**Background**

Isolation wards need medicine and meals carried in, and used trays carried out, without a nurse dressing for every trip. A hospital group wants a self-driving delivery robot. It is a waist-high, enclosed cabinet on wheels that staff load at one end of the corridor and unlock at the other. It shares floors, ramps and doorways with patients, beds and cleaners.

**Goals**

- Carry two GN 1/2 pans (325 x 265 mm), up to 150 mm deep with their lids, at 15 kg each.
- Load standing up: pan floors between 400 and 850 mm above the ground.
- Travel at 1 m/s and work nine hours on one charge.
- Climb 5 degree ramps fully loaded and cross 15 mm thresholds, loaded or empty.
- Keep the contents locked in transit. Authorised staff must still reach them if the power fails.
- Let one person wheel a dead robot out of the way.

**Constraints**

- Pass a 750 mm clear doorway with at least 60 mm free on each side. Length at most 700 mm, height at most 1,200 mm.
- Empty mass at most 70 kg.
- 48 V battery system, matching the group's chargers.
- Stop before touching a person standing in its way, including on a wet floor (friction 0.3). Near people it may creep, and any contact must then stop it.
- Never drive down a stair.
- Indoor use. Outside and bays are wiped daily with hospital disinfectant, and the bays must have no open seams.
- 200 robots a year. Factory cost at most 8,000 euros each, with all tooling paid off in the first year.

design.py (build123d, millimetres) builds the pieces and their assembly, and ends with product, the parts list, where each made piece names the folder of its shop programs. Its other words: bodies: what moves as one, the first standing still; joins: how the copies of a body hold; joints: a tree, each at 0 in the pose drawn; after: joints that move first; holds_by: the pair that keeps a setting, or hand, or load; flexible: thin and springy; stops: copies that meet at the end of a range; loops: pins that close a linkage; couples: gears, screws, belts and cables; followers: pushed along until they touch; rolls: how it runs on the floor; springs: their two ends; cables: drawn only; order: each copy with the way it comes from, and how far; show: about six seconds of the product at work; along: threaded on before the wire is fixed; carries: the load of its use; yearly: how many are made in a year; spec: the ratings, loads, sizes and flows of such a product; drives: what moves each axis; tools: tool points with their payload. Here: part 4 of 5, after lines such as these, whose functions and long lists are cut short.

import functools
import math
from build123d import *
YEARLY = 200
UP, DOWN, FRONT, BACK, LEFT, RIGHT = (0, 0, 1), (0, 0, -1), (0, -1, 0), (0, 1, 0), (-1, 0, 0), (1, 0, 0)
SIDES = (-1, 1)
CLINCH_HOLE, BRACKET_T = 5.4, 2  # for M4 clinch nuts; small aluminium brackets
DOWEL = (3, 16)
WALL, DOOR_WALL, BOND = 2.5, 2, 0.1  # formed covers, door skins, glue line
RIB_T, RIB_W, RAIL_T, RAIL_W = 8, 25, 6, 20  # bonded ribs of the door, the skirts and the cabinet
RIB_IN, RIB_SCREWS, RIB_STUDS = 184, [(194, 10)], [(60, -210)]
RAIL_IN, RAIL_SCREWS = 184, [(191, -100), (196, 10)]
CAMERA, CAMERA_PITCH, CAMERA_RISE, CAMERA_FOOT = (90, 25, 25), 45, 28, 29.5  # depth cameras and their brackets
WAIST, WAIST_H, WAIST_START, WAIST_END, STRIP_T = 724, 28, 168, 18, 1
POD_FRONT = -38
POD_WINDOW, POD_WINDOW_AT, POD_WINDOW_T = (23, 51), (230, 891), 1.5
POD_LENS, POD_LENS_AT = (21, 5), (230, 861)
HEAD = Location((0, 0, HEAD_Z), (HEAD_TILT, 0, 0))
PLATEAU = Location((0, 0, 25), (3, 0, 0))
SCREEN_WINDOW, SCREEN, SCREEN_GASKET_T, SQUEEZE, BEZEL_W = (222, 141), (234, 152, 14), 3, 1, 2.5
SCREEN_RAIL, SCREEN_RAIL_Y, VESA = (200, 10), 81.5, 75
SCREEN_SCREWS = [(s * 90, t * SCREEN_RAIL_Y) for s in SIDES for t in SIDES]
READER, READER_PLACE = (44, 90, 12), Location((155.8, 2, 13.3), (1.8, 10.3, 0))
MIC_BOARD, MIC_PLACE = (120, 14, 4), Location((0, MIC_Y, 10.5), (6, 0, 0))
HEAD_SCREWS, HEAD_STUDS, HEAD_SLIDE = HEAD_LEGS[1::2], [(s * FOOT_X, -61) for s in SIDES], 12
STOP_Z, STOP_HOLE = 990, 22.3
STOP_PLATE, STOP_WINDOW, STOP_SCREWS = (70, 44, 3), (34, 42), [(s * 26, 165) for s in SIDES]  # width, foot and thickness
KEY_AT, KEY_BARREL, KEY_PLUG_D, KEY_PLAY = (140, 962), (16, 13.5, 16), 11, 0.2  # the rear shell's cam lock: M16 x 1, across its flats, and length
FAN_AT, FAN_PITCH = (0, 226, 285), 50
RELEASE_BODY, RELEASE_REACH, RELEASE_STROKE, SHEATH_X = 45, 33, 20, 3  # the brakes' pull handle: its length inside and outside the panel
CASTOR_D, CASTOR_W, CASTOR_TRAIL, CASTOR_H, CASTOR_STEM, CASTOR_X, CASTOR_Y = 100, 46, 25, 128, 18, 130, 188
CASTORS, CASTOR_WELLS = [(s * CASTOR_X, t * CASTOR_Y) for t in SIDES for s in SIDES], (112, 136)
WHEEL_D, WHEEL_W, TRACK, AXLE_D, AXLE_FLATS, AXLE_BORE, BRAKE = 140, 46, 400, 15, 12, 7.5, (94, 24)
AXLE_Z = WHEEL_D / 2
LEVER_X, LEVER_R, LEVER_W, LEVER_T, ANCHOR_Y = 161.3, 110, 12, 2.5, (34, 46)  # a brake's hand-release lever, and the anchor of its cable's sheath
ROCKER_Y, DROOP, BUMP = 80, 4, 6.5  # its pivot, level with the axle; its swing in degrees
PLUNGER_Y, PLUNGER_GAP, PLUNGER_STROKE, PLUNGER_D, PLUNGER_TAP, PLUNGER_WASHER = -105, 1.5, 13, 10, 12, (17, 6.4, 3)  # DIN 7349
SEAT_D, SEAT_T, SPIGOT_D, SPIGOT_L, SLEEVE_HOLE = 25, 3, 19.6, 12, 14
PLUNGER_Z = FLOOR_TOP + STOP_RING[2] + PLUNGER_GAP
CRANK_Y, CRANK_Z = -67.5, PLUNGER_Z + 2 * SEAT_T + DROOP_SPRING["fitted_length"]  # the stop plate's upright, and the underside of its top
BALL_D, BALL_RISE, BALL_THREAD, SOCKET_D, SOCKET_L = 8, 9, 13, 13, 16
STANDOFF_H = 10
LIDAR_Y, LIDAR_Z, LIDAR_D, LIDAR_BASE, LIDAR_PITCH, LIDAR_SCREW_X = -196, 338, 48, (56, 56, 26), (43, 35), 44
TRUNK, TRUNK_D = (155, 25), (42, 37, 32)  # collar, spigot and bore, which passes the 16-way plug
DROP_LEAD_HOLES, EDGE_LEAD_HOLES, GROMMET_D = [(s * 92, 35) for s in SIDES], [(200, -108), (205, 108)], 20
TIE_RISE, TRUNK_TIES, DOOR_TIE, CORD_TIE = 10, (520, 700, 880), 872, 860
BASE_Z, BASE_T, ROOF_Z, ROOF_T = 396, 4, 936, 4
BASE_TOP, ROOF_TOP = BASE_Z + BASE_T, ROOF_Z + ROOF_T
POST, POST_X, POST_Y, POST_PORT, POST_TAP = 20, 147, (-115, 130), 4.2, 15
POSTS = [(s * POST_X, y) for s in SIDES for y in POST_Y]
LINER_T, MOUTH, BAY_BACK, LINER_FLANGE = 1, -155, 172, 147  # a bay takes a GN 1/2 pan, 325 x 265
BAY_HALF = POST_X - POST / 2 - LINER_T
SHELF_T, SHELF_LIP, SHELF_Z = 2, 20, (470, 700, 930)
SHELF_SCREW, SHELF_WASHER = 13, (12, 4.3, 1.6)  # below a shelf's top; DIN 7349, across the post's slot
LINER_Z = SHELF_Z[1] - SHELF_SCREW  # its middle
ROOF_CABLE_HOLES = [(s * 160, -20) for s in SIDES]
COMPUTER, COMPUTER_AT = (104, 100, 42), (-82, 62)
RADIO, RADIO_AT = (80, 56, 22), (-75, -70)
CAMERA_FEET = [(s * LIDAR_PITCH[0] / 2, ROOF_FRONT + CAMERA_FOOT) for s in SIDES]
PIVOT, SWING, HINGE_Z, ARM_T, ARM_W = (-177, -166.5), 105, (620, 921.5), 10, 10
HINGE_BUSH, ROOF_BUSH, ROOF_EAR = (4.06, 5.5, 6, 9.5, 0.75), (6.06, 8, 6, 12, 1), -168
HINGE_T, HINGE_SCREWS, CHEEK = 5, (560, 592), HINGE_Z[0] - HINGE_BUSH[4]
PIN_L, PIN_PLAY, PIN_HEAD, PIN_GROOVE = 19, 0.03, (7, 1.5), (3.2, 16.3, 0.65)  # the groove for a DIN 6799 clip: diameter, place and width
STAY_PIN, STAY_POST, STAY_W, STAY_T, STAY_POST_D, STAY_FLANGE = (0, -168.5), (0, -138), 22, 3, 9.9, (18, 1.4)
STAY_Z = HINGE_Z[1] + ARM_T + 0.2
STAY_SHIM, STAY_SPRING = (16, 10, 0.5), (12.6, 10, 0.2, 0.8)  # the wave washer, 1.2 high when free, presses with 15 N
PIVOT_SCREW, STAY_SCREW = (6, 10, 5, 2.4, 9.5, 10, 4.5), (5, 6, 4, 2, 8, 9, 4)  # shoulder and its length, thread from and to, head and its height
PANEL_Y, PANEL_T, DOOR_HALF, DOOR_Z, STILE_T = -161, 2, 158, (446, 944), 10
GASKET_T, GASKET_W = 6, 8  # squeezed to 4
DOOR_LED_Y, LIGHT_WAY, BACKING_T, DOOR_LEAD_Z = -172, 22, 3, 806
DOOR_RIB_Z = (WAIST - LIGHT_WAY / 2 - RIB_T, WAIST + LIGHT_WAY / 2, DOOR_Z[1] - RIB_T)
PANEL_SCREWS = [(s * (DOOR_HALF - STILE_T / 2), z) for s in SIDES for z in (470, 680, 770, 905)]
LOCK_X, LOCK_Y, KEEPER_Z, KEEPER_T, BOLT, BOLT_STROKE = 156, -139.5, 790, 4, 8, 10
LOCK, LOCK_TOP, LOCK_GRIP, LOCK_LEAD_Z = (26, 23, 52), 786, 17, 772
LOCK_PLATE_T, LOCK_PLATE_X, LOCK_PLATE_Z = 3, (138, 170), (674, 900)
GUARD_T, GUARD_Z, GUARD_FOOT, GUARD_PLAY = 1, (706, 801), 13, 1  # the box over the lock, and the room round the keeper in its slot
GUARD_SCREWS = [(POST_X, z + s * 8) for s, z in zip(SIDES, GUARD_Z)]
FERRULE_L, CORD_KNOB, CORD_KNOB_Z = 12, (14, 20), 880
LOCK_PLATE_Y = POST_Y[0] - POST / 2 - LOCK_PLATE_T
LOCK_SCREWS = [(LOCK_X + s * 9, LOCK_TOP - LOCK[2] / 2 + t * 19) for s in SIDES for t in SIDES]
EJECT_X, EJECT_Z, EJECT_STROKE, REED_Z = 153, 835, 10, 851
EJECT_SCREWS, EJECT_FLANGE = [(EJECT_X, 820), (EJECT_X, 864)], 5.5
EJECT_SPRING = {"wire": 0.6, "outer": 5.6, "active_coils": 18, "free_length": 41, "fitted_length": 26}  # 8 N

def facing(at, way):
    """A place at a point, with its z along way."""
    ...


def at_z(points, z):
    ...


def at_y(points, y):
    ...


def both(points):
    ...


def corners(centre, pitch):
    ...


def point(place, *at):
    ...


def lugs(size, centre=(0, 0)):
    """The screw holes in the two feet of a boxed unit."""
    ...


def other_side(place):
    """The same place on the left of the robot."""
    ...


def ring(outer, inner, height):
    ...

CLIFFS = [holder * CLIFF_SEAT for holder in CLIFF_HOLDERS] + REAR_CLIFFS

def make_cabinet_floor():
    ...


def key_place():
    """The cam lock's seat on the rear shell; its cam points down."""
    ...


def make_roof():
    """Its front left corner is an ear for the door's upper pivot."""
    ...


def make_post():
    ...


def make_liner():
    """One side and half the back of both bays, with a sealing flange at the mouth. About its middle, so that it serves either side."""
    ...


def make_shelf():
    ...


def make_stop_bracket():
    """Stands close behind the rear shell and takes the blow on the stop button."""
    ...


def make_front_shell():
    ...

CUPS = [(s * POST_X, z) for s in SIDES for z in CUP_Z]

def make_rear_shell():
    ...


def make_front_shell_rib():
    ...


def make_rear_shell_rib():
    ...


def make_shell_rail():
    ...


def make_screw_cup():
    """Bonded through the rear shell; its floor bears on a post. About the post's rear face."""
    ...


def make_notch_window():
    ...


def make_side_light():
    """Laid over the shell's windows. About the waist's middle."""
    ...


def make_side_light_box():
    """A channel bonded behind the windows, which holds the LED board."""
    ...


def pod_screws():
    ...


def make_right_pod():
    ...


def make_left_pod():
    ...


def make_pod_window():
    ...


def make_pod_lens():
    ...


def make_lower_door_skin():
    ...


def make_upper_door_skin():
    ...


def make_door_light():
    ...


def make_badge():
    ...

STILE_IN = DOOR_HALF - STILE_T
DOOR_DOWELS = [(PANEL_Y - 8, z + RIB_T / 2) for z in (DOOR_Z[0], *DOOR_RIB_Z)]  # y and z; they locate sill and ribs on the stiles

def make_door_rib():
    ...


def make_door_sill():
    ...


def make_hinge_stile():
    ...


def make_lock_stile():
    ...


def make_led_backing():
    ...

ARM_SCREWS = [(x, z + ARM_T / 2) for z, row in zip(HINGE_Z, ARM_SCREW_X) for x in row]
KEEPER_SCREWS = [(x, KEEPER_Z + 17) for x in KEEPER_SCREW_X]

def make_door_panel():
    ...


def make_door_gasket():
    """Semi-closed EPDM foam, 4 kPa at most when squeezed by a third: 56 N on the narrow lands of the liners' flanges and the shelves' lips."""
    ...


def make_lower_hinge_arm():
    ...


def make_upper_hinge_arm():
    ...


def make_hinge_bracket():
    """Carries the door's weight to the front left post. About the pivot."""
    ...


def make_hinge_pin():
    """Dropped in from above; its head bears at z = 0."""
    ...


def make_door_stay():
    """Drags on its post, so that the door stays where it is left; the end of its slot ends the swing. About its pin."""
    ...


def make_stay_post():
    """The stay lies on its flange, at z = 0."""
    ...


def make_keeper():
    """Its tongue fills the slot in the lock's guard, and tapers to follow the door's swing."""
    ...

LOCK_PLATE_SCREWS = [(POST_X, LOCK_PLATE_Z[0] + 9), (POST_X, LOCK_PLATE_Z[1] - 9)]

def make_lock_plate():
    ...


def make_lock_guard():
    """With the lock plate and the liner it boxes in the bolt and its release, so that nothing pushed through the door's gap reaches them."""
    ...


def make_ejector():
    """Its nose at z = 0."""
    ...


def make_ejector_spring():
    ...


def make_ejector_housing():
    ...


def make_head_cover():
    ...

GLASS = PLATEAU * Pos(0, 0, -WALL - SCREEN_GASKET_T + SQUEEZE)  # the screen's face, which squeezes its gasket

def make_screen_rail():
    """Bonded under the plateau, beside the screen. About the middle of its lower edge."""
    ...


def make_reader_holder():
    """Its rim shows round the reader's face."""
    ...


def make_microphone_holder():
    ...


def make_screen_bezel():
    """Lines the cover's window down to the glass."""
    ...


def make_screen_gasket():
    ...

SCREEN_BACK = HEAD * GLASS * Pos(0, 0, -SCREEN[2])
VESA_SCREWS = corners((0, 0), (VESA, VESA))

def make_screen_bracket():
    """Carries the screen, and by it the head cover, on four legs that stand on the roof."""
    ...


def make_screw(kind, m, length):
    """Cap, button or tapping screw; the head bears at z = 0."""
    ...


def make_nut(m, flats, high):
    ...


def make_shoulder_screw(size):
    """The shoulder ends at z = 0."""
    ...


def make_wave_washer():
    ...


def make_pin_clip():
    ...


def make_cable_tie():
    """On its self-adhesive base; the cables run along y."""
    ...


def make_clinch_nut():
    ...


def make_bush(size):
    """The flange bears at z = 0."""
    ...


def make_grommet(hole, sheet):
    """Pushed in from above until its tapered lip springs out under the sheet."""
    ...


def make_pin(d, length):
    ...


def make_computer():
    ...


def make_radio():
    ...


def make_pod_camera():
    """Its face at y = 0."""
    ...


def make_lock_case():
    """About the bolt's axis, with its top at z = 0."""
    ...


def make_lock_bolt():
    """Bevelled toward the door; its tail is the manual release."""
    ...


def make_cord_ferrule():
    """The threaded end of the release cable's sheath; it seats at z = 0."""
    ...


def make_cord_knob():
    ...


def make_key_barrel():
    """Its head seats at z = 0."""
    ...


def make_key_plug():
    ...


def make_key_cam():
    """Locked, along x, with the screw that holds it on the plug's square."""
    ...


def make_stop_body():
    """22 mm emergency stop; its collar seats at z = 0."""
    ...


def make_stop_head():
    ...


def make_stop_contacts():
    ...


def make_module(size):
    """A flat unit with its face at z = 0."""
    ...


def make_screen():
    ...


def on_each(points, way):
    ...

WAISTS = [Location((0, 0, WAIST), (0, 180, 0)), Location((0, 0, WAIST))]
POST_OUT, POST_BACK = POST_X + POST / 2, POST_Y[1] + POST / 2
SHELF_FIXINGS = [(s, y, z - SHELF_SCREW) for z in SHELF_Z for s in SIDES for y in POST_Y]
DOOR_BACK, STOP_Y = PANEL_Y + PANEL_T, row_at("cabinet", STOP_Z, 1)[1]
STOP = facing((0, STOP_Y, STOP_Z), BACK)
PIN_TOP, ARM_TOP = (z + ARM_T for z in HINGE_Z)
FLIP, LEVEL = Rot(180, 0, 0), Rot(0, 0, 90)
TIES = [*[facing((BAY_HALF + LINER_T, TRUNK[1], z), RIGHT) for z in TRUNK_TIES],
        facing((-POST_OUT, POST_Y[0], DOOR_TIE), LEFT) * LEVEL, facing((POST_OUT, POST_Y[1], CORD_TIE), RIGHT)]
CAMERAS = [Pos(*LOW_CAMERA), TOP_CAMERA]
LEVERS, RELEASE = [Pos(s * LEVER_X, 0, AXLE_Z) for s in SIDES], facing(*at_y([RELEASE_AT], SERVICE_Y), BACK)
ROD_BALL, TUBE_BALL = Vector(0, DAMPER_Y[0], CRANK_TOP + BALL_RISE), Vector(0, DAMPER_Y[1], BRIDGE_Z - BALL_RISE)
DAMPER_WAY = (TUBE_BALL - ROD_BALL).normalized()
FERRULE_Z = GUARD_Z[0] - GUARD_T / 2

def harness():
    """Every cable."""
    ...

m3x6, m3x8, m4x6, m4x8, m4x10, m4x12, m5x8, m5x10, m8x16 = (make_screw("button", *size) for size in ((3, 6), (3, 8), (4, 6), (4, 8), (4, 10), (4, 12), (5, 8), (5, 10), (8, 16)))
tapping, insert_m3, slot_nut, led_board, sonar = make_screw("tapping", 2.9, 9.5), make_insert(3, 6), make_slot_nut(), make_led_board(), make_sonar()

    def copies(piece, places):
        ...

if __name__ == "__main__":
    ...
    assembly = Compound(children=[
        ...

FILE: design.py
        *copies(make_screw("tapping", 3.9, 25), on_each(at_y(corners(FAN_AT[::2], (FAN_PITCH, FAN_PITCH)), FAN_AT[1] - 15), FRONT)),  # Fan screw
        Pos(0, 0, BASE_Z) * make_cabinet_floor(),  # Cabinet floor-1
        *copies(make_post(), on_each(at_z(POSTS, BASE_TOP), UP)),  # Post
        *copies(make_screw("button", 5, 16), on_each(at_z(POSTS, BASE_Z), DOWN) + on_each(at_z(POSTS, ROOF_TOP), UP)),  # Post screw
        *copies(slot_nut, on_each([(-POST_OUT, POST_Y[0], z) for z in HINGE_SCREWS], LEFT)),  # Slot nut
        *copies(slot_nut, on_each(at_y(LOCK_PLATE_SCREWS, LOCK_PLATE_Y + LOCK_PLATE_T), FRONT) + on_each(at_y(CUPS, POST_BACK), BACK)),  # Slot nut
        *copies(make_liner(), [Location((0, 0, LINER_Z), (0, turn, 0)) for turn in (180, 0)]),  # Liner
        *copies(make_shelf(), [Pos(0, 0, z) for z in SHELF_Z]),  # Shelf
        *copies(make_clinch_nut(), [facing((s * (BAY_HALF - SHELF_T), y, z), (-s, 0, 0)) for s, y, z in SHELF_FIXINGS]),  # Shelf nut
        *copies(ring(*SHELF_WASHER), [facing((s * POST_OUT, y, z), (s, 0, 0)) for s, y, z in SHELF_FIXINGS]),  # Shelf washer
        *copies(make_screw("button", 4, 30), [facing((s * (POST_OUT + SHELF_WASHER[2]), y, z), (s, 0, 0)) for s, y, z in SHELF_FIXINGS]),  # Shelf screw
        Pos(0, 0, ROOF_Z) * make_roof(),  # Roof-1
        *copies(make_grommet(GROMMET_D + 5, ROOF_T), on_each(at_z(ROOF_CABLE_HOLES, ROOF_Z), UP)),  # Roof grommet
        Pos(*TRUNK, ROOF_Z) * make_grommet(TRUNK_D[1], ROOF_T),  # Trunk grommet-1
        Pos(*COMPUTER_AT, ROOF_TOP) * make_computer(),  # Computer-1
        Pos(*RADIO_AT, ROOF_TOP) * make_radio(),  # Radio-1
        *copies(m4x6, on_each(at_z(lugs(COMPUTER, COMPUTER_AT) + lugs(RADIO, RADIO_AT), ROOF_TOP + 2), UP)),  # Roof screw
        *copies(m3x6, on_each(at_z(CAMERA_FEET, ROOF_TOP + BRACKET_T), UP)),  # Camera foot screw
        make_stop_bracket(),  # Stop bracket-1
        *copies(m4x8, on_each(at_z(STOP_SCREWS, ROOF_TOP + STOP_PLATE[2]), UP)),  # Stop screw
        *copies(make_cable_tie(), TIES),  # Cable tie
        Pos(*PIVOT, 0) * make_hinge_bracket(),  # Hinge bracket-1
        *copies(m5x10, on_each([(-POST_OUT - HINGE_T, POST_Y[0], z) for z in HINGE_SCREWS], LEFT)),  # Hinge screw
        Pos(*PIVOT, CHEEK) * make_bush(HINGE_BUSH),  # Hinge bush-1
        Pos(*PIVOT, ROOF_TOP) * make_bush(ROOF_BUSH),  # Roof bush-1
        Pos(*PIVOT, HINGE_Z[0]) * make_lower_hinge_arm(),  # Lower hinge arm-1
        Pos(*PIVOT, HINGE_Z[1]) * make_upper_hinge_arm(),  # Upper hinge arm-1
        *copies(m4x10, on_each(at_y(ARM_SCREWS, DOOR_BACK), BACK)),  # Arm screw
        Pos(*PIVOT, PIN_TOP) * make_hinge_pin(),  # Hinge pin-1
        Pos(*PIVOT, PIN_TOP - sum(PIN_GROOVE[1:])) * make_pin_clip(),  # Pin clip-1
        Pos(*PIVOT, ARM_TOP) * make_shoulder_screw(PIVOT_SCREW),  # Pivot screw-1
        Pos(*STAY_PIN, ARM_TOP) * make_shoulder_screw(STAY_SCREW),  # Stay screw-1
        Pos(*STAY_PIN, STAY_Z) * make_door_stay(),  # Door stay-1
        Pos(*STAY_POST, STAY_Z) * make_stay_post(),  # Stay post-1
        Pos(*STAY_POST, STAY_Z + STAY_T) * ring(*STAY_SHIM),  # Stay washer-1
        Pos(*STAY_POST, ROOF_Z - STAY_SPRING[3]) * make_wave_washer(),  # Stay spring-1
        Pos(*STAY_POST, ROOF_TOP) * m4x8,  # Stay post screw-1
        facing((0, DOOR_BACK, 0), FRONT) * make_door_panel(),  # Door panel-1
        facing((0, DOOR_BACK + GASKET_T, 0), FRONT) * make_door_gasket(),  # Door gasket-1
        make_keeper(),  # Keeper-1
        *copies(m4x6, on_each(at_y(KEEPER_SCREWS, DOOR_BACK), BACK)),  # Keeper screw
        make_hinge_stile(),  # Hinge stile-1
        make_lock_stile(),  # Lock stile-1
        Pos(0, 0, DOOR_Z[0]) * make_door_sill(),  # Door sill-1
        *copies(make_door_rib(), [Pos(0, 0, z) for z in DOOR_RIB_Z]),  # Door rib
        *copies(make_pin(*DOWEL), [facing((s * STILE_IN - DOWEL[1] / 2, y, z), RIGHT) for s in SIDES for y, z in DOOR_DOWELS]),  # Door dowel
        facing((0, DOOR_LED_Y, WAIST), BACK) * make_led_backing(),  # LED backing-1
        *copies(insert_m3, on_each(at_y(PANEL_SCREWS, PANEL_Y), BACK)),  # Door insert
        *copies(m3x8, on_each(at_y(PANEL_SCREWS, DOOR_BACK), BACK)),  # Door screw
        facing((EJECT_X, PANEL_Y, REED_Z), FRONT) * make_pin(6, 3),  # Magnet-1
        make_lower_door_skin(),  # Lower door skin-1
        make_upper_door_skin(),  # Upper door skin-1
        make_door_light(),  # Door light-1
        make_badge(),  # Badge-1
        facing((0, LOCK_PLATE_Y + LOCK_PLATE_T, 0), FRONT) * make_lock_plate(),  # Lock plate-1
        *copies(m5x8, on_each(at_y(LOCK_PLATE_SCREWS, LOCK_PLATE_Y), FRONT)),  # Lock plate screw
        Pos(LOCK_X, LOCK_Y, LOCK_TOP) * make_lock_case(),  # Lock-1
        Pos(LOCK_X, LOCK_Y, LOCK_TOP) * make_lock_bolt(),  # Lock bolt-1
        *copies(make_screw("button", 3, 20), on_each(at_y(LOCK_SCREWS, LOCK_PLATE_Y - LOCK_GRIP), FRONT)),  # Lock screw
        make_lock_guard(),  # Lock guard-1
        *copies(m3x6, on_each(at_y(GUARD_SCREWS, LOCK_PLATE_Y - GUARD_T), FRONT)),  # Guard screw
        Pos(LOCK_X, LOCK_Y, FERRULE_Z) * make_cord_ferrule(),  # Cord ferrule-1
        Pos(LOCK_X, LOCK_Y, FERRULE_Z + GUARD_T) * make_nut(6, 10, 3),  # Ferrule nut-1
        Pos(POST_OUT + TIE_RISE, POST_Y[1], CORD_KNOB_Z) * make_cord_knob(),  # Cord knob-1
        make_ejector_housing(),  # Ejector housing-1
        facing((EJECT_X, DOOR_BACK, EJECT_Z), BACK) * make_ejector(),  # Ejector-1
        facing((EJECT_X, LOCK_PLATE_Y, EJECT_Z), FRONT) * make_ejector_spring(),  # Ejector spring-1
        facing((EJECT_X, MOUTH, REED_Z), BACK) * make_pin(6, 18),  # Reed switch-1
        *copies(m3x8, on_each(at_y(EJECT_SCREWS, LOCK_PLATE_Y - EJECT_FLANGE), FRONT)),  # Ejector screw
        make_front_shell(),  # Front shell-1
        make_rear_shell(),  # Rear shell-1
        Pos(0, 0, BASE_TOP) * make_front_shell_rib(),  # Front shell rib-1
        Pos(0, 0, BASE_TOP) * make_rear_shell_rib(),  # Rear shell rib-1
        *copies(make_shell_rail(), [Location((0, 0, ROOF_TOP + RAIL_T), (0, 180, 0)), Pos(0, 0, ROOF_TOP)]),  # Shell rail
        *copies(m4x10, on_each(at_z(both(RIB_SCREWS), BASE_TOP + RAIL_T) + at_z(both(RAIL_SCREWS), ROOF_TOP + RAIL_T), UP)),  # Shell screw
        make_notch_window(),  # Notch window-1
        *copies(make_side_light(), WAISTS),  # Side light
        *copies(make_side_light_box(), WAISTS),  # Side light box
        make_left_pod(),  # Left pod-1
        make_right_pod(),  # Right pod-1
        *copies(make_pod_window(), on_each(at_y(both([POD_WINDOW_AT]), POD_FRONT + POD_WINDOW_T), FRONT)),  # Pod window
        *copies(make_pod_lens(), on_each(at_y(both([POD_LENS_AT]), POD_FRONT + POD_WINDOW_T), FRONT)),  # Pod lens
        *copies(make_pod_camera(), on_each(at_y(both([POD_WINDOW_AT]), POD_FRONT + 4), UP)),  # Pod camera
        *copies(tapping, [other_side(place) for place in pod_screws()] + pod_screws()),  # Pod screw
        *copies(make_screw_cup(), [Location((x, POST_BACK, z), (0, 180 * (x < 0), 0)) for x, z in CUPS]),  # Screw cup
        *copies(m5x8, on_each(at_y(CUPS, POST_BACK + 3), BACK)),  # Cup screw
        key_place() * make_key_barrel(),  # Cam lock barrel-1
        key_place() * make_key_plug(),  # Cam lock plug-1
        key_place() * make_key_cam(),  # Cam lock tongue-1
        key_place() * Pos(0, 0, -WALL - 0.05) * FLIP * make_nut(KEY_BARREL[0], 19, 2.5),  # Cam lock nut-1
        STOP * make_stop_body(),  # Stop body-1
        STOP * make_stop_head(),  # Stop button-1
        STOP * Pos(0, 0, -WALL - 6.05) * ring(29, 22, 6),  # Stop nut-1
        STOP * make_stop_contacts(),  # Stop contacts-1
        HEAD * make_head_cover(),  # Head cover-1
        *copies(make_screen_rail(), [SCREEN_BACK * Pos(0, t * SCREEN_RAIL_Y, 0) for t in SIDES]),  # Screen rail
        HEAD * PLATEAU * Pos(0, 0, -WALL - SCREEN_GASKET_T) * make_screen_gasket(),  # Screen gasket-1
        HEAD * GLASS * make_screen(),  # Screen-1
        HEAD * make_screen_bezel(),  # Screen bezel-1
        make_screen_bracket(),  # Screen bracket-1
        HEAD * READER_PLACE * make_reader_holder(),  # Reader holder-1
        HEAD * READER_PLACE * make_module(READER),  # Card reader-1
        HEAD * MIC_PLACE * make_microphone_holder(),  # Microphone holder-1
        HEAD * MIC_PLACE * make_module(MIC_BOARD),  # Microphone array-1
        *copies(insert_m3, [SCREEN_BACK * facing(p, DOWN) for p in at_z(SCREEN_SCREWS, 0)]),  # Head insert
        *copies(m3x8, [SCREEN_BACK * facing(p, DOWN) for p in at_z(SCREEN_SCREWS, -BRACKET_T)]),  # Rail screw
        *copies(m4x6, [SCREEN_BACK * facing(p, DOWN) for p in at_z(VESA_SCREWS, -BRACKET_T)]),  # Screen screw
        *copies(m4x8, on_each(at_z(HEAD_SCREWS, ROOF_Z), DOWN)),  # Head screw
    ])


# ================================================================ the product
def made(name, material, finish, **more):
    return {name: {"folder": name.lower().replace(" ", "_"), "material": material, "finish": finish, **more}}


def bought(name, what, material, finish, grams, *threads):
    return {name: {"bought": what, "material": material, "finish": finish, "grams": grams, **({"threads": list(threads)} if threads else {})}}


def standard(what, *names):
    return {name: {"bought": what} for name in names}


def thread(male, d, pitch, start, end):
    return {"male": male, "d": d, "pitch": pitch, "from": list(start), "to": list(end)}


def each(name, *numbers):
    """The first n copies of a piece, or copies a to b."""
    first, last = numbers if len(numbers) == 2 else (1, numbers[0])
    return [f"{name}-{k}" for k in range(first, last + 1)]


def joined(how, host, *others):
    return [[copy, host, how] for copy in others]


def put(names, way=None, travel=None, **more):
    return {"put": [names] if isinstance(names, str) else names, **({"from": list(way), "travel": travel} if way else {}), **more}


def group(name, *steps):
    return {"group": name, "steps": list(steps)}


def z_of(place, sign=1):
    return tuple(sign * v for v in Plane(place).z_dir)


WHITE, BLACK, GREY, COAL, OPAL = "#ecebee paint", "#101114 plastic", "#474a52 paint", "#232428 paint", "#cfeaff plastic"
STEEL, ALU, SHEET_ALU = "mild steel S235", "aluminium 6061-T6", "aluminium 5052-H32"
MOTOR = ("hub servo motor 48 V 5.5 A, 140 mm tyre, 8.5 N m rated, 25.5 N m peak, spring-applied brake 10 N m with monitored hand release, "
         "built-in driver with enable, two direction inputs and a low-speed output, magnetic encoder, IP65")
DAMPER = "oil damper 6/15, stroke 60, length 185, ball studs M6, 200 N at 30 mm/s pushed in, relief at 300 N, free outward"
PULL = "ratchet T-handle for a 16 mm hole with two Bowden cables, stroke 20, stays out until it is twisted"
CORD = "Bowden release cable, 4 mm sheath, 630 long, with M6 ferrule and knob"
CAM_LOCK = "quarter-turn cam lock M16 x 16 with a screwed-on tongue 30 and two keys, keyed alike"
CASTOR = "twin-wheel swivel castor with ball race, 100 mm polyurethane treads, stem M10 x 18, 75 kg"
LATCH = "electric slide bolt 12 V 4 W, geared motor, bevelled sprung bolt, stroke 10, draws 25 N"
E_STOP = "latching emergency stop for a 22 mm hole, 40 mm mushroom, two opening contacts"
WHEEL_SPEED = 1.2 * 360_000 / (math.pi * WHEEL_D)  # degrees a second at 1.2 m/s
LEVER_RATIO = math.degrees(1 / LEVER_R)  # degrees to a mm of the handle
NAMED_SIDES = list(enumerate(("left", "right"), 1))
CORNER_NAMES = list(enumerate(("front left", "front right", "rear left", "rear right"), 1))


def castor(k):
    return [f"Castor mount-{k}", f"Castor hood-{k}", *each("Castor wheel", 2 * k - 1, 2 * k)]


def drive_steps(k):
    out, inward, pair = (SIDES[k - 1], 0, 0), (-SIDES[k - 1], 0, 0), lambda name: each(name, 2 * k - 1, 2 * k)
    return [
        group(f"drive {k}", put(f"Wheel carrier-{k}"), *[put(bush, way, 20) for bush, way in zip(pair("Guide bush"), (LEFT, RIGHT))], put(f"Guide-{k}", out, 40),
              *[put(angle, way, 20) for angle, way in zip(pair("Pivot angle"), (LEFT, RIGHT))], put(f"Rocker screw-{k}", inward, 60), put(f"Rocker nut-{k}", out, 30), put(castor(k + 2), DOWN, 30),
              put([f"{name}-{k}" for name in ("Motor stator", "Brake", "Brake disc", "Release lever", "Cable anchor", "Motor rotor", "Tyre")], DOWN, 140),
              put(f"Axle cap-{k}", DOWN, 20), put(pair("Axle screw"), DOWN, 30)),
        put(f"@drive {k}", DOWN, 140), put(each("Angle screw", 4 * k - 3, 4 * k), DOWN, 50),
        group(f"spring {k}", put(f"Stop plate-{k}"), *[put(f"{name}-{k}", DOWN, 70) for name in ("Plunger sleeve", "Droop spring", "Plunger")],
              put(f"Plunger washer-{k}", UP, 10), put(f"Plunger screw-{k}", UP, 20)),
        put(f"@spring {k}", UP, 30), put(pair("Plate screw"), UP, 30),
        put([f"{name}-{k}" for name in ("Rod stud", "Damper rod", "Damper tube", "Tube stud")], UP, 30), put(f"Damper nut-{k}", DOWN, 15),
        put(f"Castor bracket-{k}", UP, 20), put(each("Castor screw", 4 * k - 3, 4 * k), UP, 40), put(castor(k), DOWN, 110), put(f"Castor nut-{k}", UP, 20),
    ]


def shell_side_steps(k):
    s, pod = SIDES[k - 1], ("Left pod-1", "Right pod-1")[k - 1]
    out, inward = (s, 0, 0), (-s, 0, 0)
    screws = [other_side(place) for place in pod_screws()] if s < 0 else pod_screws()
    return [
        put(f"Shell rail-{k}", inward, 40), group(f"waist {k}", put(f"Side light box-{k}"), put(f"LED board-{k + 2}", out, 30)),
        put(f"@waist {k}", (-s, 0.5, 0), 40), put(f"Side light-{k}", (s, -0.5, 0), 30),
        group(f"pod {k}", put(pod), put(f"Pod camera-{k}", inward, 45), put([f"Pod window-{k}", f"Pod lens-{k}"], FRONT, 10)), put(f"@pod {k}", out, 30),
        *[put(f"Pod screw-{2 * k - 1 + n}", z_of(place), 15) for n, place in enumerate(screws)],
    ]


product = {
    "name": "Ward delivery robot",
    "yearly": YEARLY,
    "pieces": {
        **made("Floor plate", STEEL, "dark grey paint"), **made("Deck", STEEL, WHITE),
        **made("Pillar", ALU, "aluminium"), **made("Short pillar", ALU, "aluminium"), **made("Riser", "free-cutting steel 11SMnPb30", "blackened steel"),
        **made("Trunk tube", "acetal (POM)", "black plastic"), **made("Guide", "hardened shaft steel", "chrome"),
        **made("Wheel carrier", ALU, "aluminium"), **made("Axle cap", ALU, "aluminium"), **made("Pivot angle", STEEL, "zinc steel"),
        **made("Stop plate", STEEL, "zinc steel"), **made("Stop ring", "rubber NR", "black rubber"), **made("Castor bracket", STEEL, "zinc steel"),
        **made("Cover stud", ALU, "aluminium"), **made("Sheet stud", ALU, "aluminium"), **made("Sensor holder", "PA12", BLACK),
        **made("Battery tray", STEEL, "dark grey paint"), **made("Battery pad", "foam", "dark grey plastic"), **made("Electronics tray", SHEET_ALU, "aluminium"),
        **made("Lidar bracket", SHEET_ALU, "aluminium"), **made("Service panel", STEEL, COAL), **made("Contact pedestal", "PA12", BLACK), **made("Dock contact", "copper", "nickel"),
        **made("Front skirt", "ABS", WHITE), **made("Rear skirt", "ABS", WHITE),
        **made("Front skirt rib", "ABS", "light grey plastic"), **made("Rear skirt rib", "ABS", "light grey plastic"),
        **made("Left light box", "PA12", "white plastic"), **made("Right light box", "PA12", "white plastic"),
        **made("Left speaker cup", "PA12", BLACK), **made("Right speaker cup", "PA12", BLACK),
        **made("Sonar collar", "PA12", BLACK), **made("Sensor panel", "acrylic", BLACK), **made("Fan duct", "PA12", BLACK),
        **made("Left base light", "resin", OPAL), **made("Right base light", "resin", OPAL),
        **made("Bumper", "rubber EPDM", "black rubber"), **made("Bumper ring", STEEL, "dark grey paint"),
        **made("Cabinet floor", STEEL, COAL), **made("Roof", SHEET_ALU, "aluminium"), **made("Post", "aluminium 6063-T6", "aluminium"),
        **made("Liner", "stainless steel 304", "stainless steel"), **made("Shelf", SHEET_ALU, "aluminium"), **made("Camera bracket", SHEET_ALU, "aluminium"),
        **made("Hinge bracket", STEEL, "zinc steel"), **made("Lower hinge arm", ALU, "aluminium"), **made("Upper hinge arm", ALU, "aluminium"),
        **made("Hinge pin", "stainless steel 303", "stainless steel"), **made("Stay post", "stainless steel 303", "stainless steel"), **made("Door stay", "acetal (POM)", "black plastic"),
        **made("Stop bracket", SHEET_ALU, "aluminium"),
        **made("Door panel", SHEET_ALU, "aluminium"), **made("Door gasket", "foam", "dark grey plastic"), **made("Keeper", "stainless steel 304", "stainless steel"),
        **made("Hinge stile", "ABS", BLACK), **made("Lock stile", "ABS", BLACK), **made("Door sill", "ABS", BLACK), **made("Door rib", "ABS", BLACK),
        **made("LED backing", "ABS", "white plastic"),
        **made("Lower door skin", "ABS", WHITE), **made("Upper door skin", "ABS", WHITE),
        **made("Door light", "acrylic", OPAL), **made("Side light", "acrylic", OPAL), **made("Badge", "resin", "#0c1230 plastic"),
        **made("Lock plate", STEEL, "zinc steel"), **made("Ejector housing", "PA12", BLACK), **made("Ejector", "acetal (POM)", "black plastic"),
        **made("Ejector spring", "stainless steel 304", "stainless steel"),
        **made("Front shell", "ABS", WHITE), **made("Rear shell", "ABS", WHITE),
        **made("Front shell rib", "ABS", "light grey plastic"), **made("Rear shell rib", "ABS", "light grey plastic"), **made("Shell rail", "ABS", "light grey plastic"),
        **made("Notch window", "acrylic", BLACK), **made("Pod window", "acrylic", BLACK), **made("Pod lens", "acrylic", "white plastic"), **made("Side light box", "PA12", "white plastic"),
        **made("Left pod", "PA12", WHITE), **made("Right pod", "PA12", WHITE), **made("Screw cup", "PA12", "white plastic"),
        **made("Head cover", "ABS", GREY), **made("Screen rail", "ABS", BLACK), **made("Screen gasket", "foam", "black plastic"), **made("Screen bracket", SHEET_ALU, "aluminium"),
        **made("Reader holder", "PA12", BLACK), **made("Microphone holder", "PA12", BLACK), **made("Screen bezel", "PA12", BLACK),
        **made("Power board", "FR4", "green plastic"), **made("Control board", "FR4", "green plastic"), **made("LED board", "FR4", "white plastic"),
        **made("Plunger", "stainless steel 303", "stainless steel"), **made("Plunger sleeve", "acetal (POM)", "black plastic"), **made("Droop spring", "spring steel", "bright steel"),
        **made("Lock guard", "stainless steel 304", "stainless steel"), **made("Top camera bracket", SHEET_ALU, "aluminium"),
        **bought("Motor stator", MOTOR, "steel", "steel", 1500), **bought("Motor rotor", MOTOR, "aluminium", "black anodised aluminium", 1300),
        **bought("Tyre", MOTOR, "polyurethane", "dark grey rubber", 260), **bought("Brake", MOTOR, "steel", "blackened steel", 780), **bought("Brake disc", MOTOR, "aluminium", "dark grey paint", 90),
        **bought("Release lever", MOTOR, "steel", "zinc steel", 60), **bought("Cable anchor", MOTOR, "steel", "zinc steel", 55),
        **bought("Damper tube", DAMPER, "steel", "black paint", 53), **bought("Damper rod", DAMPER, "steel", "chrome", 27),
        **bought("Rod stud", DAMPER, "steel", "zinc steel", 7, thread(True, 6, 1, (0, 0, 0), (0, 0, -BALL_THREAD))),
        **bought("Tube stud", DAMPER, "steel", "zinc steel", 7, thread(True, 6, 1, (0, 0, 0), (0, 0, -BALL_THREAD))),
        **bought("Plunger washer", "heavy washer DIN 7349 M6, 17 x 3", "steel", "zinc steel", 4.5),
        **bought("Castor mount", CASTOR, "zinc steel", "zinc steel", 120, thread(True, 10, 1.5, (0, 0, 0), (0, 0, CASTOR_STEM))), **bought("Castor hood", CASTOR, "pa6", "black plastic", 120),
        **bought("Castor wheel", CASTOR, "pa6", "dark grey plastic", 90),
        **bought("Guide bush", "flanged plain bush 16 x 18 x 12, flange 24, plastic", "pa6", "dark grey plastic", 1.2),
        **bought("Hinge bush", "flanged plain bush 4 x 5.5 x 6, flange 9.5, plastic", "pa6", "dark grey plastic", 0.15),
        **bought("Roof bush", "flanged plain bush 6 x 8 x 6, flange 12, plastic", "pa6", "dark grey plastic", 0.3),
        **bought("Pivot screw", "shoulder screw 6 x 10, M5, ISO 7379, 12.9", "steel", "blackened steel", 6, thread(True, 5, 0.8, (0, 0, -PIVOT_SCREW[3]), (0, 0, -PIVOT_SCREW[4]))),
        **bought("Stay screw", "shoulder screw 5 x 6, M4, 12.9", "steel", "blackened steel", 3.4, thread(True, 4, 0.7, (0, 0, -STAY_SCREW[3]), (0, 0, -STAY_SCREW[4]))),
        **bought("Stay washer", "shim ring 10 x 16 x 0.5, steel, DIN 988", "steel", "steel", 0.5),
        "Stay spring": {"bought": "wave spring washer for bearing 624, 12.6 x 10 x 0.2, 15 N", "material": "spring steel", "finish": "bright steel", "grams": 0.07, "flexible": True},
        **bought("Riser washer", "heavy washer DIN 7349 M8, 21 x 4", "steel", "zinc steel", 9),

        **bought("Shelf washer", "heavy washer DIN 7349 M4, 12 x 1.6", "steel", "zinc steel", 1.2),
        **bought("Battery", "lithium-ion battery pack 48 V 30 Ah, 40 A, 13S6P, with protection board, thermistor and RS485 gauge", "lithium-ion cells in a case", "blue plastic", 7800),
        **bought("Contactor", "DC contactor 60 V 50 A, coil 12 V 3 W, with mirror contact", "pbt", "black plastic", 190),
        **bought("Safety relay", "configurable safety relay 12 V 3 W: eight PNP or contact inputs, two 8k2 edge inputs, three PNP outputs, two delayed contacts, monitored reset",
                 "pa6", "yellow plastic", 230),
        **bought("USB hub", "industrial USB 3 hub 12 V 2 W", "steel", "dark grey paint", 180),
        **bought("Brake resistor", "braking resistor 10 ohm 50 W, aluminium case", "aluminium", "brass", 40),
        **bought("Drop sensor", "time-of-flight floor-drop sensor 12 V, range 2 m, 250 Hz, RS485, PNP output high while it sees the floor", "abs", "black plastic", 8),
        **bought("Sonar", "sealed ultrasonic sensor 12 V, RS485", "abs", "#1c1d21 plastic", 14),
        **bought("Lidar", "2D time-of-flight lidar 12 V 3 W, class 1, USB, switched protective fields, two OSSD outputs", "pc", "#1d2b30 plastic", 105,
                 *[thread(False, 3, 0.5, (x, y, 0), (x, y, 6)) for x, y in corners((0, 0), LIDAR_PITCH)]),
        **bought("Depth camera", "stereo depth camera 90 x 25 x 25, USB 3, 5 V 2 W", "aluminium", "dark grey paint", 72,
                 *[thread(False, 3, 0.5, (s * CAMERA_PITCH / 2, 0, 0), (s * CAMERA_PITCH / 2, -6, 0)) for s in SIDES]),
        **bought("Pod camera", "wide-angle USB camera module 5 V 1 W", "abs", "black plastic", 12),
        **bought("Speaker", "loudspeaker with a 52 mm square frame, 8 ohm 3 W", "steel", "black paint", 95),
        **bought("Fan", "axial fan 60 x 60 x 15, 12 V 1.6 W, 28 m3/h", "pbt", "black plastic", 41),
        **bought("Computer", "embedded computer 12 V 15 W with fan", "aluminium", "dark grey paint", 520),
        **bought("Radio", "Wi-Fi and cellular modem, USB 5 V 3 W, two antennas", "aluminium", "black paint", 150),
        **bought("Screen", "10.1 inch touchscreen, USB-C 5 V 5 W", "glass", "#5d6764 plastic", 620, *[thread(False, 4, 0.7, (x, y, -SCREEN[2]), (x, y, 6 - SCREEN[2])) for x, y in VESA_SCREWS]),
        **bought("Card reader", "card and code reader, USB 5 V 1 W", "glass", "#d9d9e4 plastic", 45),
        **bought("Microphone array", "four-microphone array, USB 5 V", "abs", "black plastic", 10),
        **bought("Main switch", "rotary battery switch 60 V 50 A, 22 mm panel hole", "pa6", "red plastic", 60, thread(True, 22, 1.5, (0, 0, 0), (0, 0, -12))),
        **bought("Switch nut", "panel nut M22 x 1.5", "pa6", "black plastic", 2, thread(False, 22, 1.5, (0, 0, 0), (0, 0, 4))),
        **bought("Charge socket", "GX16 panel socket, 2 pins, 7 A, with cap", "zinc", "chrome", 14, thread(True, 16, 1, (0, 0, 0), (0, 0, -10))),
        **bought("Socket nut", "panel nut M16 x 1", "brass", "nickel", 3, thread(False, 16, 1, (0, 0, 0), (0, 0, 3))),
        **bought("Release body", PULL, "zinc", "chrome", 55, thread(True, 16, 1, (0, 0, 0), (0, 0, -12))), **bought("Release handle", PULL, "steel", "red paint", 45),
        **bought("Stop body", E_STOP, "pa6", "yellow plastic", 14, thread(True, 22, 1.5, (0, 0, -0.5), (0, 0, -12))),
        **bought("Stop button", E_STOP, "pa6", "red plastic", 14), **bought("Stop contacts", E_STOP, "pa6", "grey plastic", 28),
        **bought("Stop nut", E_STOP, "pa6", "grey plastic", 4, thread(False, 22, 1.5, (0, 0, 0), (0, 0, 6))),
        **bought("Front edge", "self-adhesive safety edge 16 x 15, 8k2, 935 long, with lead", "rubber", "black rubber", 130),
        **bought("Rear edge", "self-adhesive safety edge 16 x 15, 8k2, 960 long, with lead", "rubber", "black rubber", 135),
        **bought("Lock", LATCH, "steel", "zinc steel", 120), **bought("Lock bolt", LATCH, "steel", "chrome", 16),
        **bought("Cord ferrule", CORD, "steel", "zinc steel", 6, thread(True, 6, 1, (0, 0, 0), (0, 0, 7))), **bought("Cord knob", CORD, "pa6", "red plastic", 2),
        **bought("Cam lock barrel", CAM_LOCK, "zinc die-cast", "chrome", 11.6, thread(True, 16, 1, (0, 0, 0), (0, 0, -KEY_BARREL[2]))),
        **bought("Cam lock plug", CAM_LOCK, "zinc die-cast", "zinc steel", 9), **bought("Cam lock tongue", CAM_LOCK, "zinc steel", "zinc steel", 7.5),
        **bought("Cam lock nut", CAM_LOCK, "zinc steel", "zinc steel", 2.2, thread(False, 16, 1, (0, 0, 0), (0, 0, 2.5))),
        "Cable clip": {"bought": "nylon P-clip 3 mm, 10 wide, M4, black", "material": "pa6", "finish": "black plastic", "grams": 0.5, "flexible": True},
        **bought("Reed switch", "reed switch 6 x 18, 0.5 A", "abs", "white plastic", 2),
        **bought("Floor grommet", "push-in rubber grommet 20 x 15 x 5", "rubber", "black rubber", 2),
        **bought("Roof grommet", "push-in rubber grommet 25 x 20 x 4", "rubber", "black rubber", 2),
        **bought("Tray grommet", "push-in rubber grommet 25 x 20 x 4", "rubber", "black rubber", 2),
        **bought("Trunk grommet", "push-in rubber grommet 37 x 32 x 4", "rubber", "black rubber", 3.5),
        **bought("Slot nut", "T-slot nut for profile 20, slot 6, M5, drop-in with sprung ball", "steel", "zinc steel", 4, thread(False, 5, 0.8, (0, 0, -0.8), (0, 0, -5.4))),
        **bought("Standoff", "hexagon standoff M3 x 10, with a stud 4 long", "brass", "brass", 2, thread(True, 3, 0.5, (0, 0, 0), (0, 0, -4)), thread(False, 3, 0.5, (0, 0, STANDOFF_H), (0, 0, 3))),
        **bought("Cable tie", "cable tie 4.8 on a self-adhesive base 16 x 16", "pa6", "black plastic", 1.2),
        **standard("MAGNET 6x3", "Magnet"), **standard("DIN6799 3.2", "Pin clip"), **standard("DIN137 M3", "Contact washer"), **standard("ISO7040 M10", "Castor nut", "Rocker nut"),
        **standard("ISO7040 M6", "Damper nut"), **standard("ISO4035 M6", "Ferrule nut"), **standard("ISO4762 M6x12", "Plunger screw"),
        **standard("CLINCH M4", "Clinch nut", "Shelf nut"), **standard("INSERT M3x6", "Door insert", "Head insert"), **standard("ISO2338 3x16", "Door dowel"),
        **standard("ISO7380 M3x6", "Board screw", "Foot screw", "Lidar screw", "Camera screw", "Camera foot screw", "Guard screw"), **standard("ISO7380 M3x20", "Lock screw"),
        **standard("ISO7380 M3x8", "Contact screw", "Long lidar screw", "Rail screw", "Door screw", "Ejector screw", "Holder screw"),
        **standard("ISO7380 M4x6", "Unit screw", "Roof screw", "Keeper screw", "Screen screw", "Clip screw"),
        **standard("ISO7380 M4x8", "Head screw", "Stop screw", "Stay post screw", "Sheet stud screw", "Service screw"),
        **standard("ISO7380 M4x10", "Bracket screw", "Skirt screw", "Shell screw", "Arm screw"), **standard("ISO7380 M4x12", "Cover stud screw"), **standard("ISO7380 M4x30", "Shelf screw"),
        **standard("ISO7380 M5x8", "Battery screw", "Lock plate screw", "Cup screw"), **standard("ISO7380 M5x10", "Castor screw", "Angle screw", "Hinge screw"),
        **standard("ISO7380 M5x16", "Post screw"), **standard("ISO7380 M8x16", "Floor screw", "Tray screw"),
        **standard("ISO4762 M6x20", "Plate screw"), **standard("ISO4762 M6x25", "Axle screw"), **standard("ISO4762 M8x55", "Riser screw"), **standard("ISO4762 M10x55", "Rocker screw"),
        **standard("TAPPING 2.9x9.5", "Speaker screw", "Pod screw", "Pedestal screw", "Sensor screw"), **standard("TAPPING 3.9x25", "Fan screw"),
    },
    "bodies": {
        "frame": ["Floor plate-1"],
        **{f"{side} carrier": [*[f"{name}-{k}" for name in ("Wheel carrier", "Motor stator", "Brake", "Cable anchor", "Axle cap", "Stop plate", "Plunger sleeve", "Droop spring", "Rod stud", "Damper nut")],
                               f"Castor mount-{k + 2}", *[copy for name in ("Axle screw", "Plate screw", "Guide bush") for copy in each(name, 2 * k - 1, 2 * k)]]
           for k, side in NAMED_SIDES},
        **{f"{side} wheel": [f"Motor rotor-{k}", f"Tyre-{k}", f"Brake disc-{k}"] for k, side in NAMED_SIDES},
        **{f"{side} {part}": [f"{name}-{k}" for name in names] for k, side in NAMED_SIDES for part, names in (
            ("plunger", ("Plunger", "Plunger washer", "Plunger screw")), ("damper tube", ("Damper tube",)), ("damper rod", ("Damper rod",)), ("lever", ("Release lever",)))},
        **{f"{corner} fork": [f"Castor hood-{k}"] for k, corner in CORNER_NAMES},
        **{f"castor wheel {k}": [f"Castor wheel-{k}"] for k in range(1, 9)},
        "door": ["Door panel-1", "Door gasket-1", "Keeper-1", "Lower door skin-1", "Upper door skin-1", "Door light-1", "Badge-1", "Magnet-1",
                 "Hinge stile-1", "Lock stile-1", "Door sill-1", *each("Door rib", 3), "LED backing-1",
                 *each("LED board", 5, 6), "Lower hinge arm-1", "Upper hinge arm-1", "Hinge pin-1", "Pin clip-1", "Pivot screw-1", "Stay screw-1", *each("Door dowel", 8),
                 *each("Arm screw", 6), *each("Keeper screw", 2), *each("Door insert", 8), *each("Door screw", 8)],
        "stay": ["Door stay-1"],
        "bolt": ["Lock bolt-1"],
        "ejector": ["Ejector-1"],
        "stop button": ["Stop button-1"],
        "release handle": ["Release handle-1"],
        "cam": ["Cam lock plug-1", "Cam lock tongue-1"],
    },
    "joins": [
        *joined("weld", "Floor plate-1", "Bumper ring-1"),  # MIG stitches on the inside
        *[join for k in (1, 2) for join in joined("press", f"Wheel carrier-{k}", *each("Guide bush", 2 * k - 1, 2 * k))],
        *joined("press", "Lidar bracket-1", *each("Clinch nut", 2)), *joined("press", "Screen bracket-1", *each("Clinch nut", 3, 4)),
        *[join for k in (1, 2, 3) for join in joined("press", f"Shelf-{k}", *each("Shelf nut", 4 * k - 3, 4 * k))],
        *joined("press", "Hinge bracket-1", "Hinge bush-1"), *joined("press", "Roof-1", "Roof bush-1"), *[[f"Plunger sleeve-{k}", f"Stop plate-{k}", "press"] for k in (1, 2)],
        *joined("snap", "Hinge pin-1", "Pin clip-1"),
        *joined("press", "Screen rail-1", "Head insert-1", "Head insert-3"), *joined("press", "Screen rail-2", "Head insert-2", "Head insert-4"),
        *joined("press", "Hinge stile-1", *each("Door insert", 4)), *joined("press", "Lock stile-1", *each("Door insert", 5, 8)),
        *joined("snap", "Floor plate-1", *each("Floor grommet", 4)), *joined("snap", "Electronics tray-1", *each("Tray grommet", 2)),
        *joined("snap", "Roof-1", *each("Roof grommet", 2), "Trunk grommet-1"),
        # Pads, gaskets, safety edges, tie bases and LED boards are self-adhesive, and the lights and windows are held by transfer tape; the rest is acrylic adhesive
        *[[f"Cable tie-{k}", host, "glue"] for k, host in enumerate([*3 * ["Liner-2"], "Post-1", "Post-4"], 1)],
        *joined("glue", "Floor plate-1", *each("Stop ring", 6)), *joined("glue", "Electronics tray-1", "Battery pad-1"),
        *joined("glue", "Service panel-1", *each("Sonar", 2, 3)), *joined("glue", "Bumper ring-1", "Bumper-1", "Front edge-1", "Rear edge-1"),
        *joined("glue", "Front skirt-1", "Front skirt rib-1"), *joined("glue", "Rear skirt-1", "Rear skirt rib-1", "Fan duct-1"),
        *[join for k, side in NAMED_SIDES for join in (
            *joined("glue", f"{side.title()} light box-1", "Front skirt-1", "Sensor panel-1", f"{side.title()} base light-1", f"LED board-{k}"),
            *joined("glue", f"{side.title()} speaker cup-1", "Front skirt-1", "Sensor panel-1"))],
        *joined("glue", "Sonar collar-1", "Sensor panel-1", "Sonar-1"),
        *joined("glue", "Front shell-1", "Front shell rib-1", "Notch window-1", *each("Shell rail", 2), *each("Side light box", 2), *each("Side light", 2)),
        *[join for k in (1, 2) for join in joined("glue", f"Side light box-{k}", f"LED board-{k + 2}")],
        *joined("glue", "Left pod-1", "Pod camera-1", "Pod window-1", "Pod lens-1"), *joined("glue", "Right pod-1", "Pod camera-2", "Pod window-2", "Pod lens-2"),
        *joined("glue", "Rear shell-1", "Rear shell rib-1", *each("Screw cup", 4)),
        *[join for upright in ("Hinge stile-1", "Lock stile-1") for join in joined("glue", upright, "Door sill-1", *each("Door rib", 3), "Lower door skin-1", "Upper door skin-1", "Door light-1")],
        *joined("glue", "Lower door skin-1", "Door sill-1", "Door rib-1"), *joined("glue", "Upper door skin-1", *each("Door rib", 2, 3)),
        *joined("glue", "LED backing-1", *each("Door rib", 2), *each("LED board", 5, 6)), *joined("glue", "Door light-1", "Badge-1", *each("Door rib", 2)),
        *joined("glue", "Hinge stile-1", *each("Door dowel", 4)), *joined("glue", "Lock stile-1", "Magnet-1", *each("Door dowel", 5, 8)),
        *joined("glue", "Door panel-1", "Door gasket-1"), *joined("glue", "Ejector housing-1", "Reed switch-1"),
        *joined("glue", "Head cover-1", *each("Screen rail", 2), "Screen gasket-1", "Screen bezel-1", "Reader holder-1", "Microphone holder-1"),
        *joined("glue", "Reader holder-1", "Card reader-1"), *joined("glue", "Microphone holder-1", "Microphone array-1"),
    ],
    "joints": [
        *[joint for (_, side), s in zip(NAMED_SIDES, SIDES) for joint in (
            {"name": f"{side} suspension", "type": "hinge", "on": "frame", "moves": f"{side} carrier", "at": [s * CASTOR_X, ROCKER_Y, AXLE_Z], "axis": LEFT, "range": [-DROOP, BUMP], "holds_by": "load"},
            {"name": f"{side} wheel", "type": "hinge", "on": f"{side} carrier", "moves": f"{side} wheel", "at": [s * TRACK / 2, 0, AXLE_Z], "axis": RIGHT},
            {"name": f"{side} plunger", "type": "slide", "on": f"{side} carrier", "moves": f"{side} plunger", "at": [s * CASTOR_X, PLUNGER_Y, CRANK_Z], "axis": UP, "range": [0, PLUNGER_STROKE]},
            {"name": f"{side} damper eye", "type": "hinge", "on": "frame", "moves": f"{side} damper tube", "at": [s * CASTOR_X, TUBE_BALL.Y, TUBE_BALL.Z], "axis": RIGHT},
            {"name": f"{side} damper", "type": "slide", "on": f"{side} damper tube", "moves": f"{side} damper rod", "at": [s * CASTOR_X, ROD_BALL.Y, ROD_BALL.Z], "axis": tuple(DAMPER_WAY),
             "range": [-20, 39]},
            {"name": f"{side} lever", "type": "hinge", "on": f"{side} carrier", "moves": f"{side} lever", "at": [s * LEVER_X, 0, AXLE_Z], "axis": LEFT, "range": [0, RELEASE_STROKE * LEVER_RATIO]})],
        *[{"name": f"{corner} swivel", "type": "hinge", "on": host, "moves": f"{corner} fork", "at": [x, y, CASTOR_H], "axis": UP}
          for (_, corner), (x, y), host in zip(CORNER_NAMES, CASTORS, ("frame", "frame", "left carrier", "right carrier"))],
        *[{"name": f"castor wheel {n}", "type": "hinge", "on": f"{corner} fork", "moves": f"castor wheel {n}", "at": [x, y + CASTOR_TRAIL, CASTOR_D / 2], "axis": RIGHT}
          for (k, corner), (x, y) in zip(CORNER_NAMES, CASTORS) for n in (2 * k - 1, 2 * k)],
        {"name": "bolt", "type": "slide", "on": "frame", "moves": "bolt", "at": [LOCK_X, LOCK_Y, LOCK_TOP], "axis": DOWN, "range": [0, BOLT_STROKE]},
        {"name": "door", "type": "hinge", "on": "frame", "moves": "door", "at": [*PIVOT, HINGE_Z[0]], "axis": DOWN, "range": [0, SWING], "after": {"bolt": BOLT_STROKE}, "holds_by": "hand"},
        {"name": "stay", "type": "hinge", "on": "door", "moves": "stay", "at": [*STAY_PIN, STAY_Z], "axis": UP},
        {"name": "ejector", "type": "slide", "on": "frame", "moves": "ejector", "at": [EJECT_X, MOUTH + 6, EJECT_Z], "axis": FRONT, "range": [0, EJECT_STROKE]},
        {"name": "stop button", "type": "slide", "on": "frame", "moves": "stop button", "at": [0, STOP_Y, STOP_Z], "axis": FRONT, "range": [0, 5], "holds_by": ["Stop button-1", "Stop body-1"]},
        {"name": "brake release", "type": "slide", "on": "frame", "moves": "release handle", "at": point(RELEASE, 0, 0, 0), "axis": BACK, "range": [0, RELEASE_STROKE],
         "holds_by": ["Release handle-1", "Release body-1"]},
        {"name": "cam lock", "type": "hinge", "on": "frame", "moves": "cam", "at": point(key_place(), 0, 0, 0), "axis": z_of(key_place()), "range": [0, 90],
         "holds_by": ["Cam lock plug-1", "Cam lock barrel-1"]},
    ],
    "loops": [
        {"between": ["stay", "frame"], "type": "slot", "at": [*STAY_POST, STAY_Z], "axis": UP, "along": BACK},
        *[{"between": [f"{side} damper rod", f"{side} carrier"], "type": "ball", "at": [s * CASTOR_X, ROD_BALL.Y, ROD_BALL.Z], "axis": RIGHT} for (_, side), s in zip(NAMED_SIDES, SIDES)],
    ],
    # About 100 N at the handle turns both levers and frees both wheels, without any power
    "couples": [{"follows": f"{side} lever", "drive": "brake release", "ratio": LEVER_RATIO, "cable": True} for _, side in NAMED_SIDES],
    "stops": [
        *[stop for k, side in NAMED_SIDES for stop in (
            {"joint": f"{side} suspension", "at": BUMP, "between": [f"Wheel carrier-{k}", f"Stop ring-{k}"]},
            {"joint": f"{side} suspension", "at": -DROOP, "between": [f"Stop plate-{k}", f"Stop ring-{k + 2}"]},
            {"joint": f"{side} plunger", "at": 0, "between": [f"Plunger washer-{k}", f"Stop plate-{k}"]},
            {"joint": f"{side} plunger", "at": PLUNGER_STROKE, "between": [f"Plunger-{k}", f"Plunger sleeve-{k}"]})],
        {"joint": "door", "at": SWING, "between": ["Door stay-1", "Stay post-1"]},
        {"joint": "ejector", "at": EJECT_STROKE, "between": ["Ejector-1", "Ejector housing-1"]},
    ],
    "followers": [
        {"joint": "ejector", "between": ["Ejector-1", "Door panel-1"], "toward": 1},
        *[{"joint": f"{side} plunger", "between": [f"Plunger-{k}", f"Stop ring-{k + 4}"], "toward": -1} for k, side in NAMED_SIDES],
    ],
    "springs": [
        {"copy": "Ejector spring-1", "from": ["frame", [EJECT_X, LOCK_PLATE_Y, EJECT_Z]], "to": ["ejector", [EJECT_X, LOCK_PLATE_Y - EJECT_SPRING["fitted_length"], EJECT_Z]]},
        *[{"copy": f"Droop spring-{k}", "from": [f"{side} carrier", [s * CASTOR_X, PLUNGER_Y, CRANK_Z - SEAT_T]], "to": [f"{side} plunger", [s * CASTOR_X, PLUNGER_Y, PLUNGER_Z + SEAT_T]]}
          for (k, side), s in zip(NAMED_SIDES, SIDES)],
    ],
    "drives": [
        *[{"joint": f"{side} wheel", "by": [f"Motor stator-{k}", f"Motor rotor-{k}"], "rated": 8.5, "peak": 25.5, "speed": round(WHEEL_SPEED), "brake": True} for k, side in NAMED_SIDES],
        # Gasket and ejector press the keeper on the bolt with 36 N; greased, it takes about 12 N to draw
        {"joint": "bolt", "by": ["Lock-1", "Lock bolt-1"], "rated": 25, "peak": 40, "speed": 25, "brake": False},
    ],
    "rolls": {"along": FRONT, "wheels": [[f"{side} wheel", f"Tyre-{k}"] for k, side in NAMED_SIDES] + [[f"castor wheel {k}", f"Castor wheel-{k}"] for k in range(1, 9)]},
    "tools": [{"on": f"Shelf-{k}", "at": [0, (MOUTH + BAY_BACK) / 2, z], "payload_kg": 15} for k, z in enumerate(SHELF_Z[:2], 1)],
    "carries": [{"on": [f"Shelf-{k}"], "newtons": 150} for k in (1, 2)],
    # 48 V, pack through the 30 A fuse and the main switch, in 6 mm2: 11 A rated, 33 A peak for a second. The contactor passes it to both hub motors, each behind a 15 A fuse
    #   in 2 x 1.5 mm2. Their drivers, encoders and brake outputs are built in; a second lead holds CAN, 12 V for the logic, enable, two direction lines and the low-speed line,
    #   a third goes to the braking resistor. Springs set the brakes whenever that rail is dead; the handle on the service panel frees them, and a freed drive does not run.
    # The pack gives 1296 of its 1440 Wh: 11.4 h at 114 W, of which 63 W are standing loads, 26 W traction with 30 kg at 1 m/s, and 25 W hold off the brakes.
    # 54.6 V 4 A charge: dock contacts and socket, each through a diode, so that both are dead until fed, then through a 6.3 A fuse. The microcontroller reads both voltages
    #   and keeps the contactor open while the socket is live; the pack reports charge, current and temperature by RS485.
    # 12 V 5 A, converter behind a 4 A fuse on the power board, in four fused branches: 1 A safety relay, contactor coil and drive logic; 2 A lidar, hub (low camera), sonars,
    #   drop sensors and fan; 0.5 A base lights; 3.5 A up the trunk to the control board, which feeds the computer (screen, radio, cameras, reader and microphones by USB),
    #   lock and stop button behind 1 A, and the lights behind 0.75 A.
    # 5 V 1 A, converter on the control board: the amplifier for the speakers, and through a 3.3 V regulator microcontroller, CAN and RS485; the reed switch is an input there.
    # Stop: the safety relay reads both contacts of the button (by the trunk), the lidar's two outputs and one from each drop sensor, all high only while healthy and clear,
    #   and the 8k2 at the end of each edge. Any trip, open wire or loose plug takes the enable from both drives, which brake, and then drops the contactor.
    #   The microcontroller rearms the relay through the contactor's mirror contact, and closes the contactor once 47 ohm have charged the motor rail.
    #   If a sensor or edge is still tripped then, the relay raises only the line for the other direction, for 3 s at low speed, so that the robot can back off.
    # The release cables of lock and brakes are listed among the cables
    "cables": harness(),
    # Every screw in a tapped hole goes in with medium threadlocker, and the seams of the bays are sealed with silicone
    "order": [
        put("Floor plate-1"), put("Bumper ring-1", DOWN, 20), put("Front edge-1", FRONT, 320), put("Rear edge-1", BACK, 320), put("Bumper-1", UP, 60),
        put(each("Floor grommet", 4) + each("Stop ring", 3, 6), UP, 15), put(each("Stop ring", 2) + each("Drop sensor", 3, 4) + each("Cable clip", 8), DOWN, 50),
        put(each("Foot screw", 5, 8) + each("Clip screw", 8), DOWN, 50),
        put(each("Pillar", 4) + each("Short pillar", 4), UP, 20), put(each("Floor screw", 8), DOWN, 50),
        *drive_steps(1), *drive_steps(2),
        put(each("Brake resistor", 2) + each("Cover stud", 4) + each("Sheet stud", 2), UP, 20), put(each("Foot screw", 4) + each("Cover stud screw", 4) + each("Sheet stud screw", 2), UP, 25),
        *[group(f"drop {k}", put(f"Sensor holder-{k}"), put(f"Drop sensor-{k}", z_of(CLIFFS[k - 1]), 15), put(each("Sensor screw", 2 * k - 1, 2 * k), z_of(CLIFFS[k - 1]), 25)) for k in (1, 2)],
        group("electronics", put("Electronics tray-1"), put("Battery pad-1", DOWN, 20), put(each("Standoff", 6) + each("Tray grommet", 2), UP, 15),
              put(["Contactor-1", "Safety relay-1", "USB hub-1"], UP, 20), put("@drop 1", UP, 20), put("@drop 2", UP, 20),
              put(each("Unit screw", 6) + each("Holder screw", 4), UP, 70), put("Power board-1", UP, 70), put(each("Board screw", 6), UP, 15)),
        put("@electronics", UP, 180), put(each("Tray screw", 4) + each("Damper nut", 3, 4), UP, 60),
        group("battery", put("Battery tray-1"), put("Battery-1", UP, 30)), put("@battery", BACK, 520), put(each("Battery screw", 2), UP, 20),
        group("contacts", put("Contact pedestal-1"), put(each("Dock contact", 2), BACK, 20), put(each("Contact washer", 4), FRONT, 50), put(each("Contact screw", 4), FRONT, 50)),
        group("service", put("Service panel-1"), put("@contacts", BACK, 50), put(each("Pedestal screw", 2), FRONT, 30), put(["Main switch-1", "Charge socket-1"], BACK, 90),
              put(["Release body-1", "Release handle-1"], BACK, 90), put(["Switch nut-1", *each("Socket nut", 2)], FRONT, 50), put(each("Sonar", 2, 3), FRONT, 20)),
        put("@service", UP, 30), put(each("Service screw", 2), UP, 20),
        *[group(f"camera {k}", put(bracket), put(f"Depth camera-{k}", FRONT, 15), put(each("Camera screw", 2 * k - 1, 2 * k), Plane(place).y_dir, 45))
          for k, bracket, place in zip((1, 2), ("Camera bracket-1", "Top camera bracket-1"), CAMERAS)],
        group("lidar", put("Lidar bracket-1"), put(each("Clinch nut", 2), DOWN, 10), put("Lidar-1", UP, 40), put(each("Lidar screw", 2), DOWN, 15),
              put("@camera 1", DOWN, 15), put(each("Long lidar screw", 2), DOWN, 50)),
        group("deck", put("Deck-1"), put("@lidar", DOWN, 40), put(each("Bracket screw", 2), UP, 15)),
        put("@deck", UP, 50), put([*each("Riser", 4), "Trunk tube-1"], UP, 15),
        group("ejector", put("Ejector housing-1"), put("Reed switch-1", FRONT, 25), put("Ejector-1", BACK, 35), put("Ejector spring-1", BACK, 30)),
        group("guard", put("Lock guard-1"), put("Cord ferrule-1", DOWN, 20), put("Ferrule nut-1", UP, 15)),
        group("lock", put("Lock plate-1"), put(["Lock-1", "Lock bolt-1"], FRONT, 15), put(each("Lock screw", 4), FRONT, 30), put("@guard", FRONT, 30), put(each("Guard screw", 2), FRONT, 30),
              put("@ejector", FRONT, 15), put(each("Ejector screw", 2), FRONT, 30)),
        *[group(f"shelf {k}", put(f"Shelf-{k}"), put(each("Shelf nut", 4 * k - 3, 4 * k - 2), RIGHT, 15), put(each("Shelf nut", 4 * k - 1, 4 * k), LEFT, 15)) for k in (1, 2, 3)],
        group("stay", put("Stay post-1"), put("Door stay-1", UP, 10), put("Stay washer-1", UP, 10), put("Stay spring-1", UP, 10)),
        group("roof", put("Roof-1"), put("@stay", DOWN, 15), put([*each("Roof grommet", 2), "Trunk grommet-1", "Roof bush-1", "Stay post screw-1", *each("Sheet stud", 3, 4)], UP, 15),
              put(each("Sheet stud screw", 3, 4), UP, 15)),
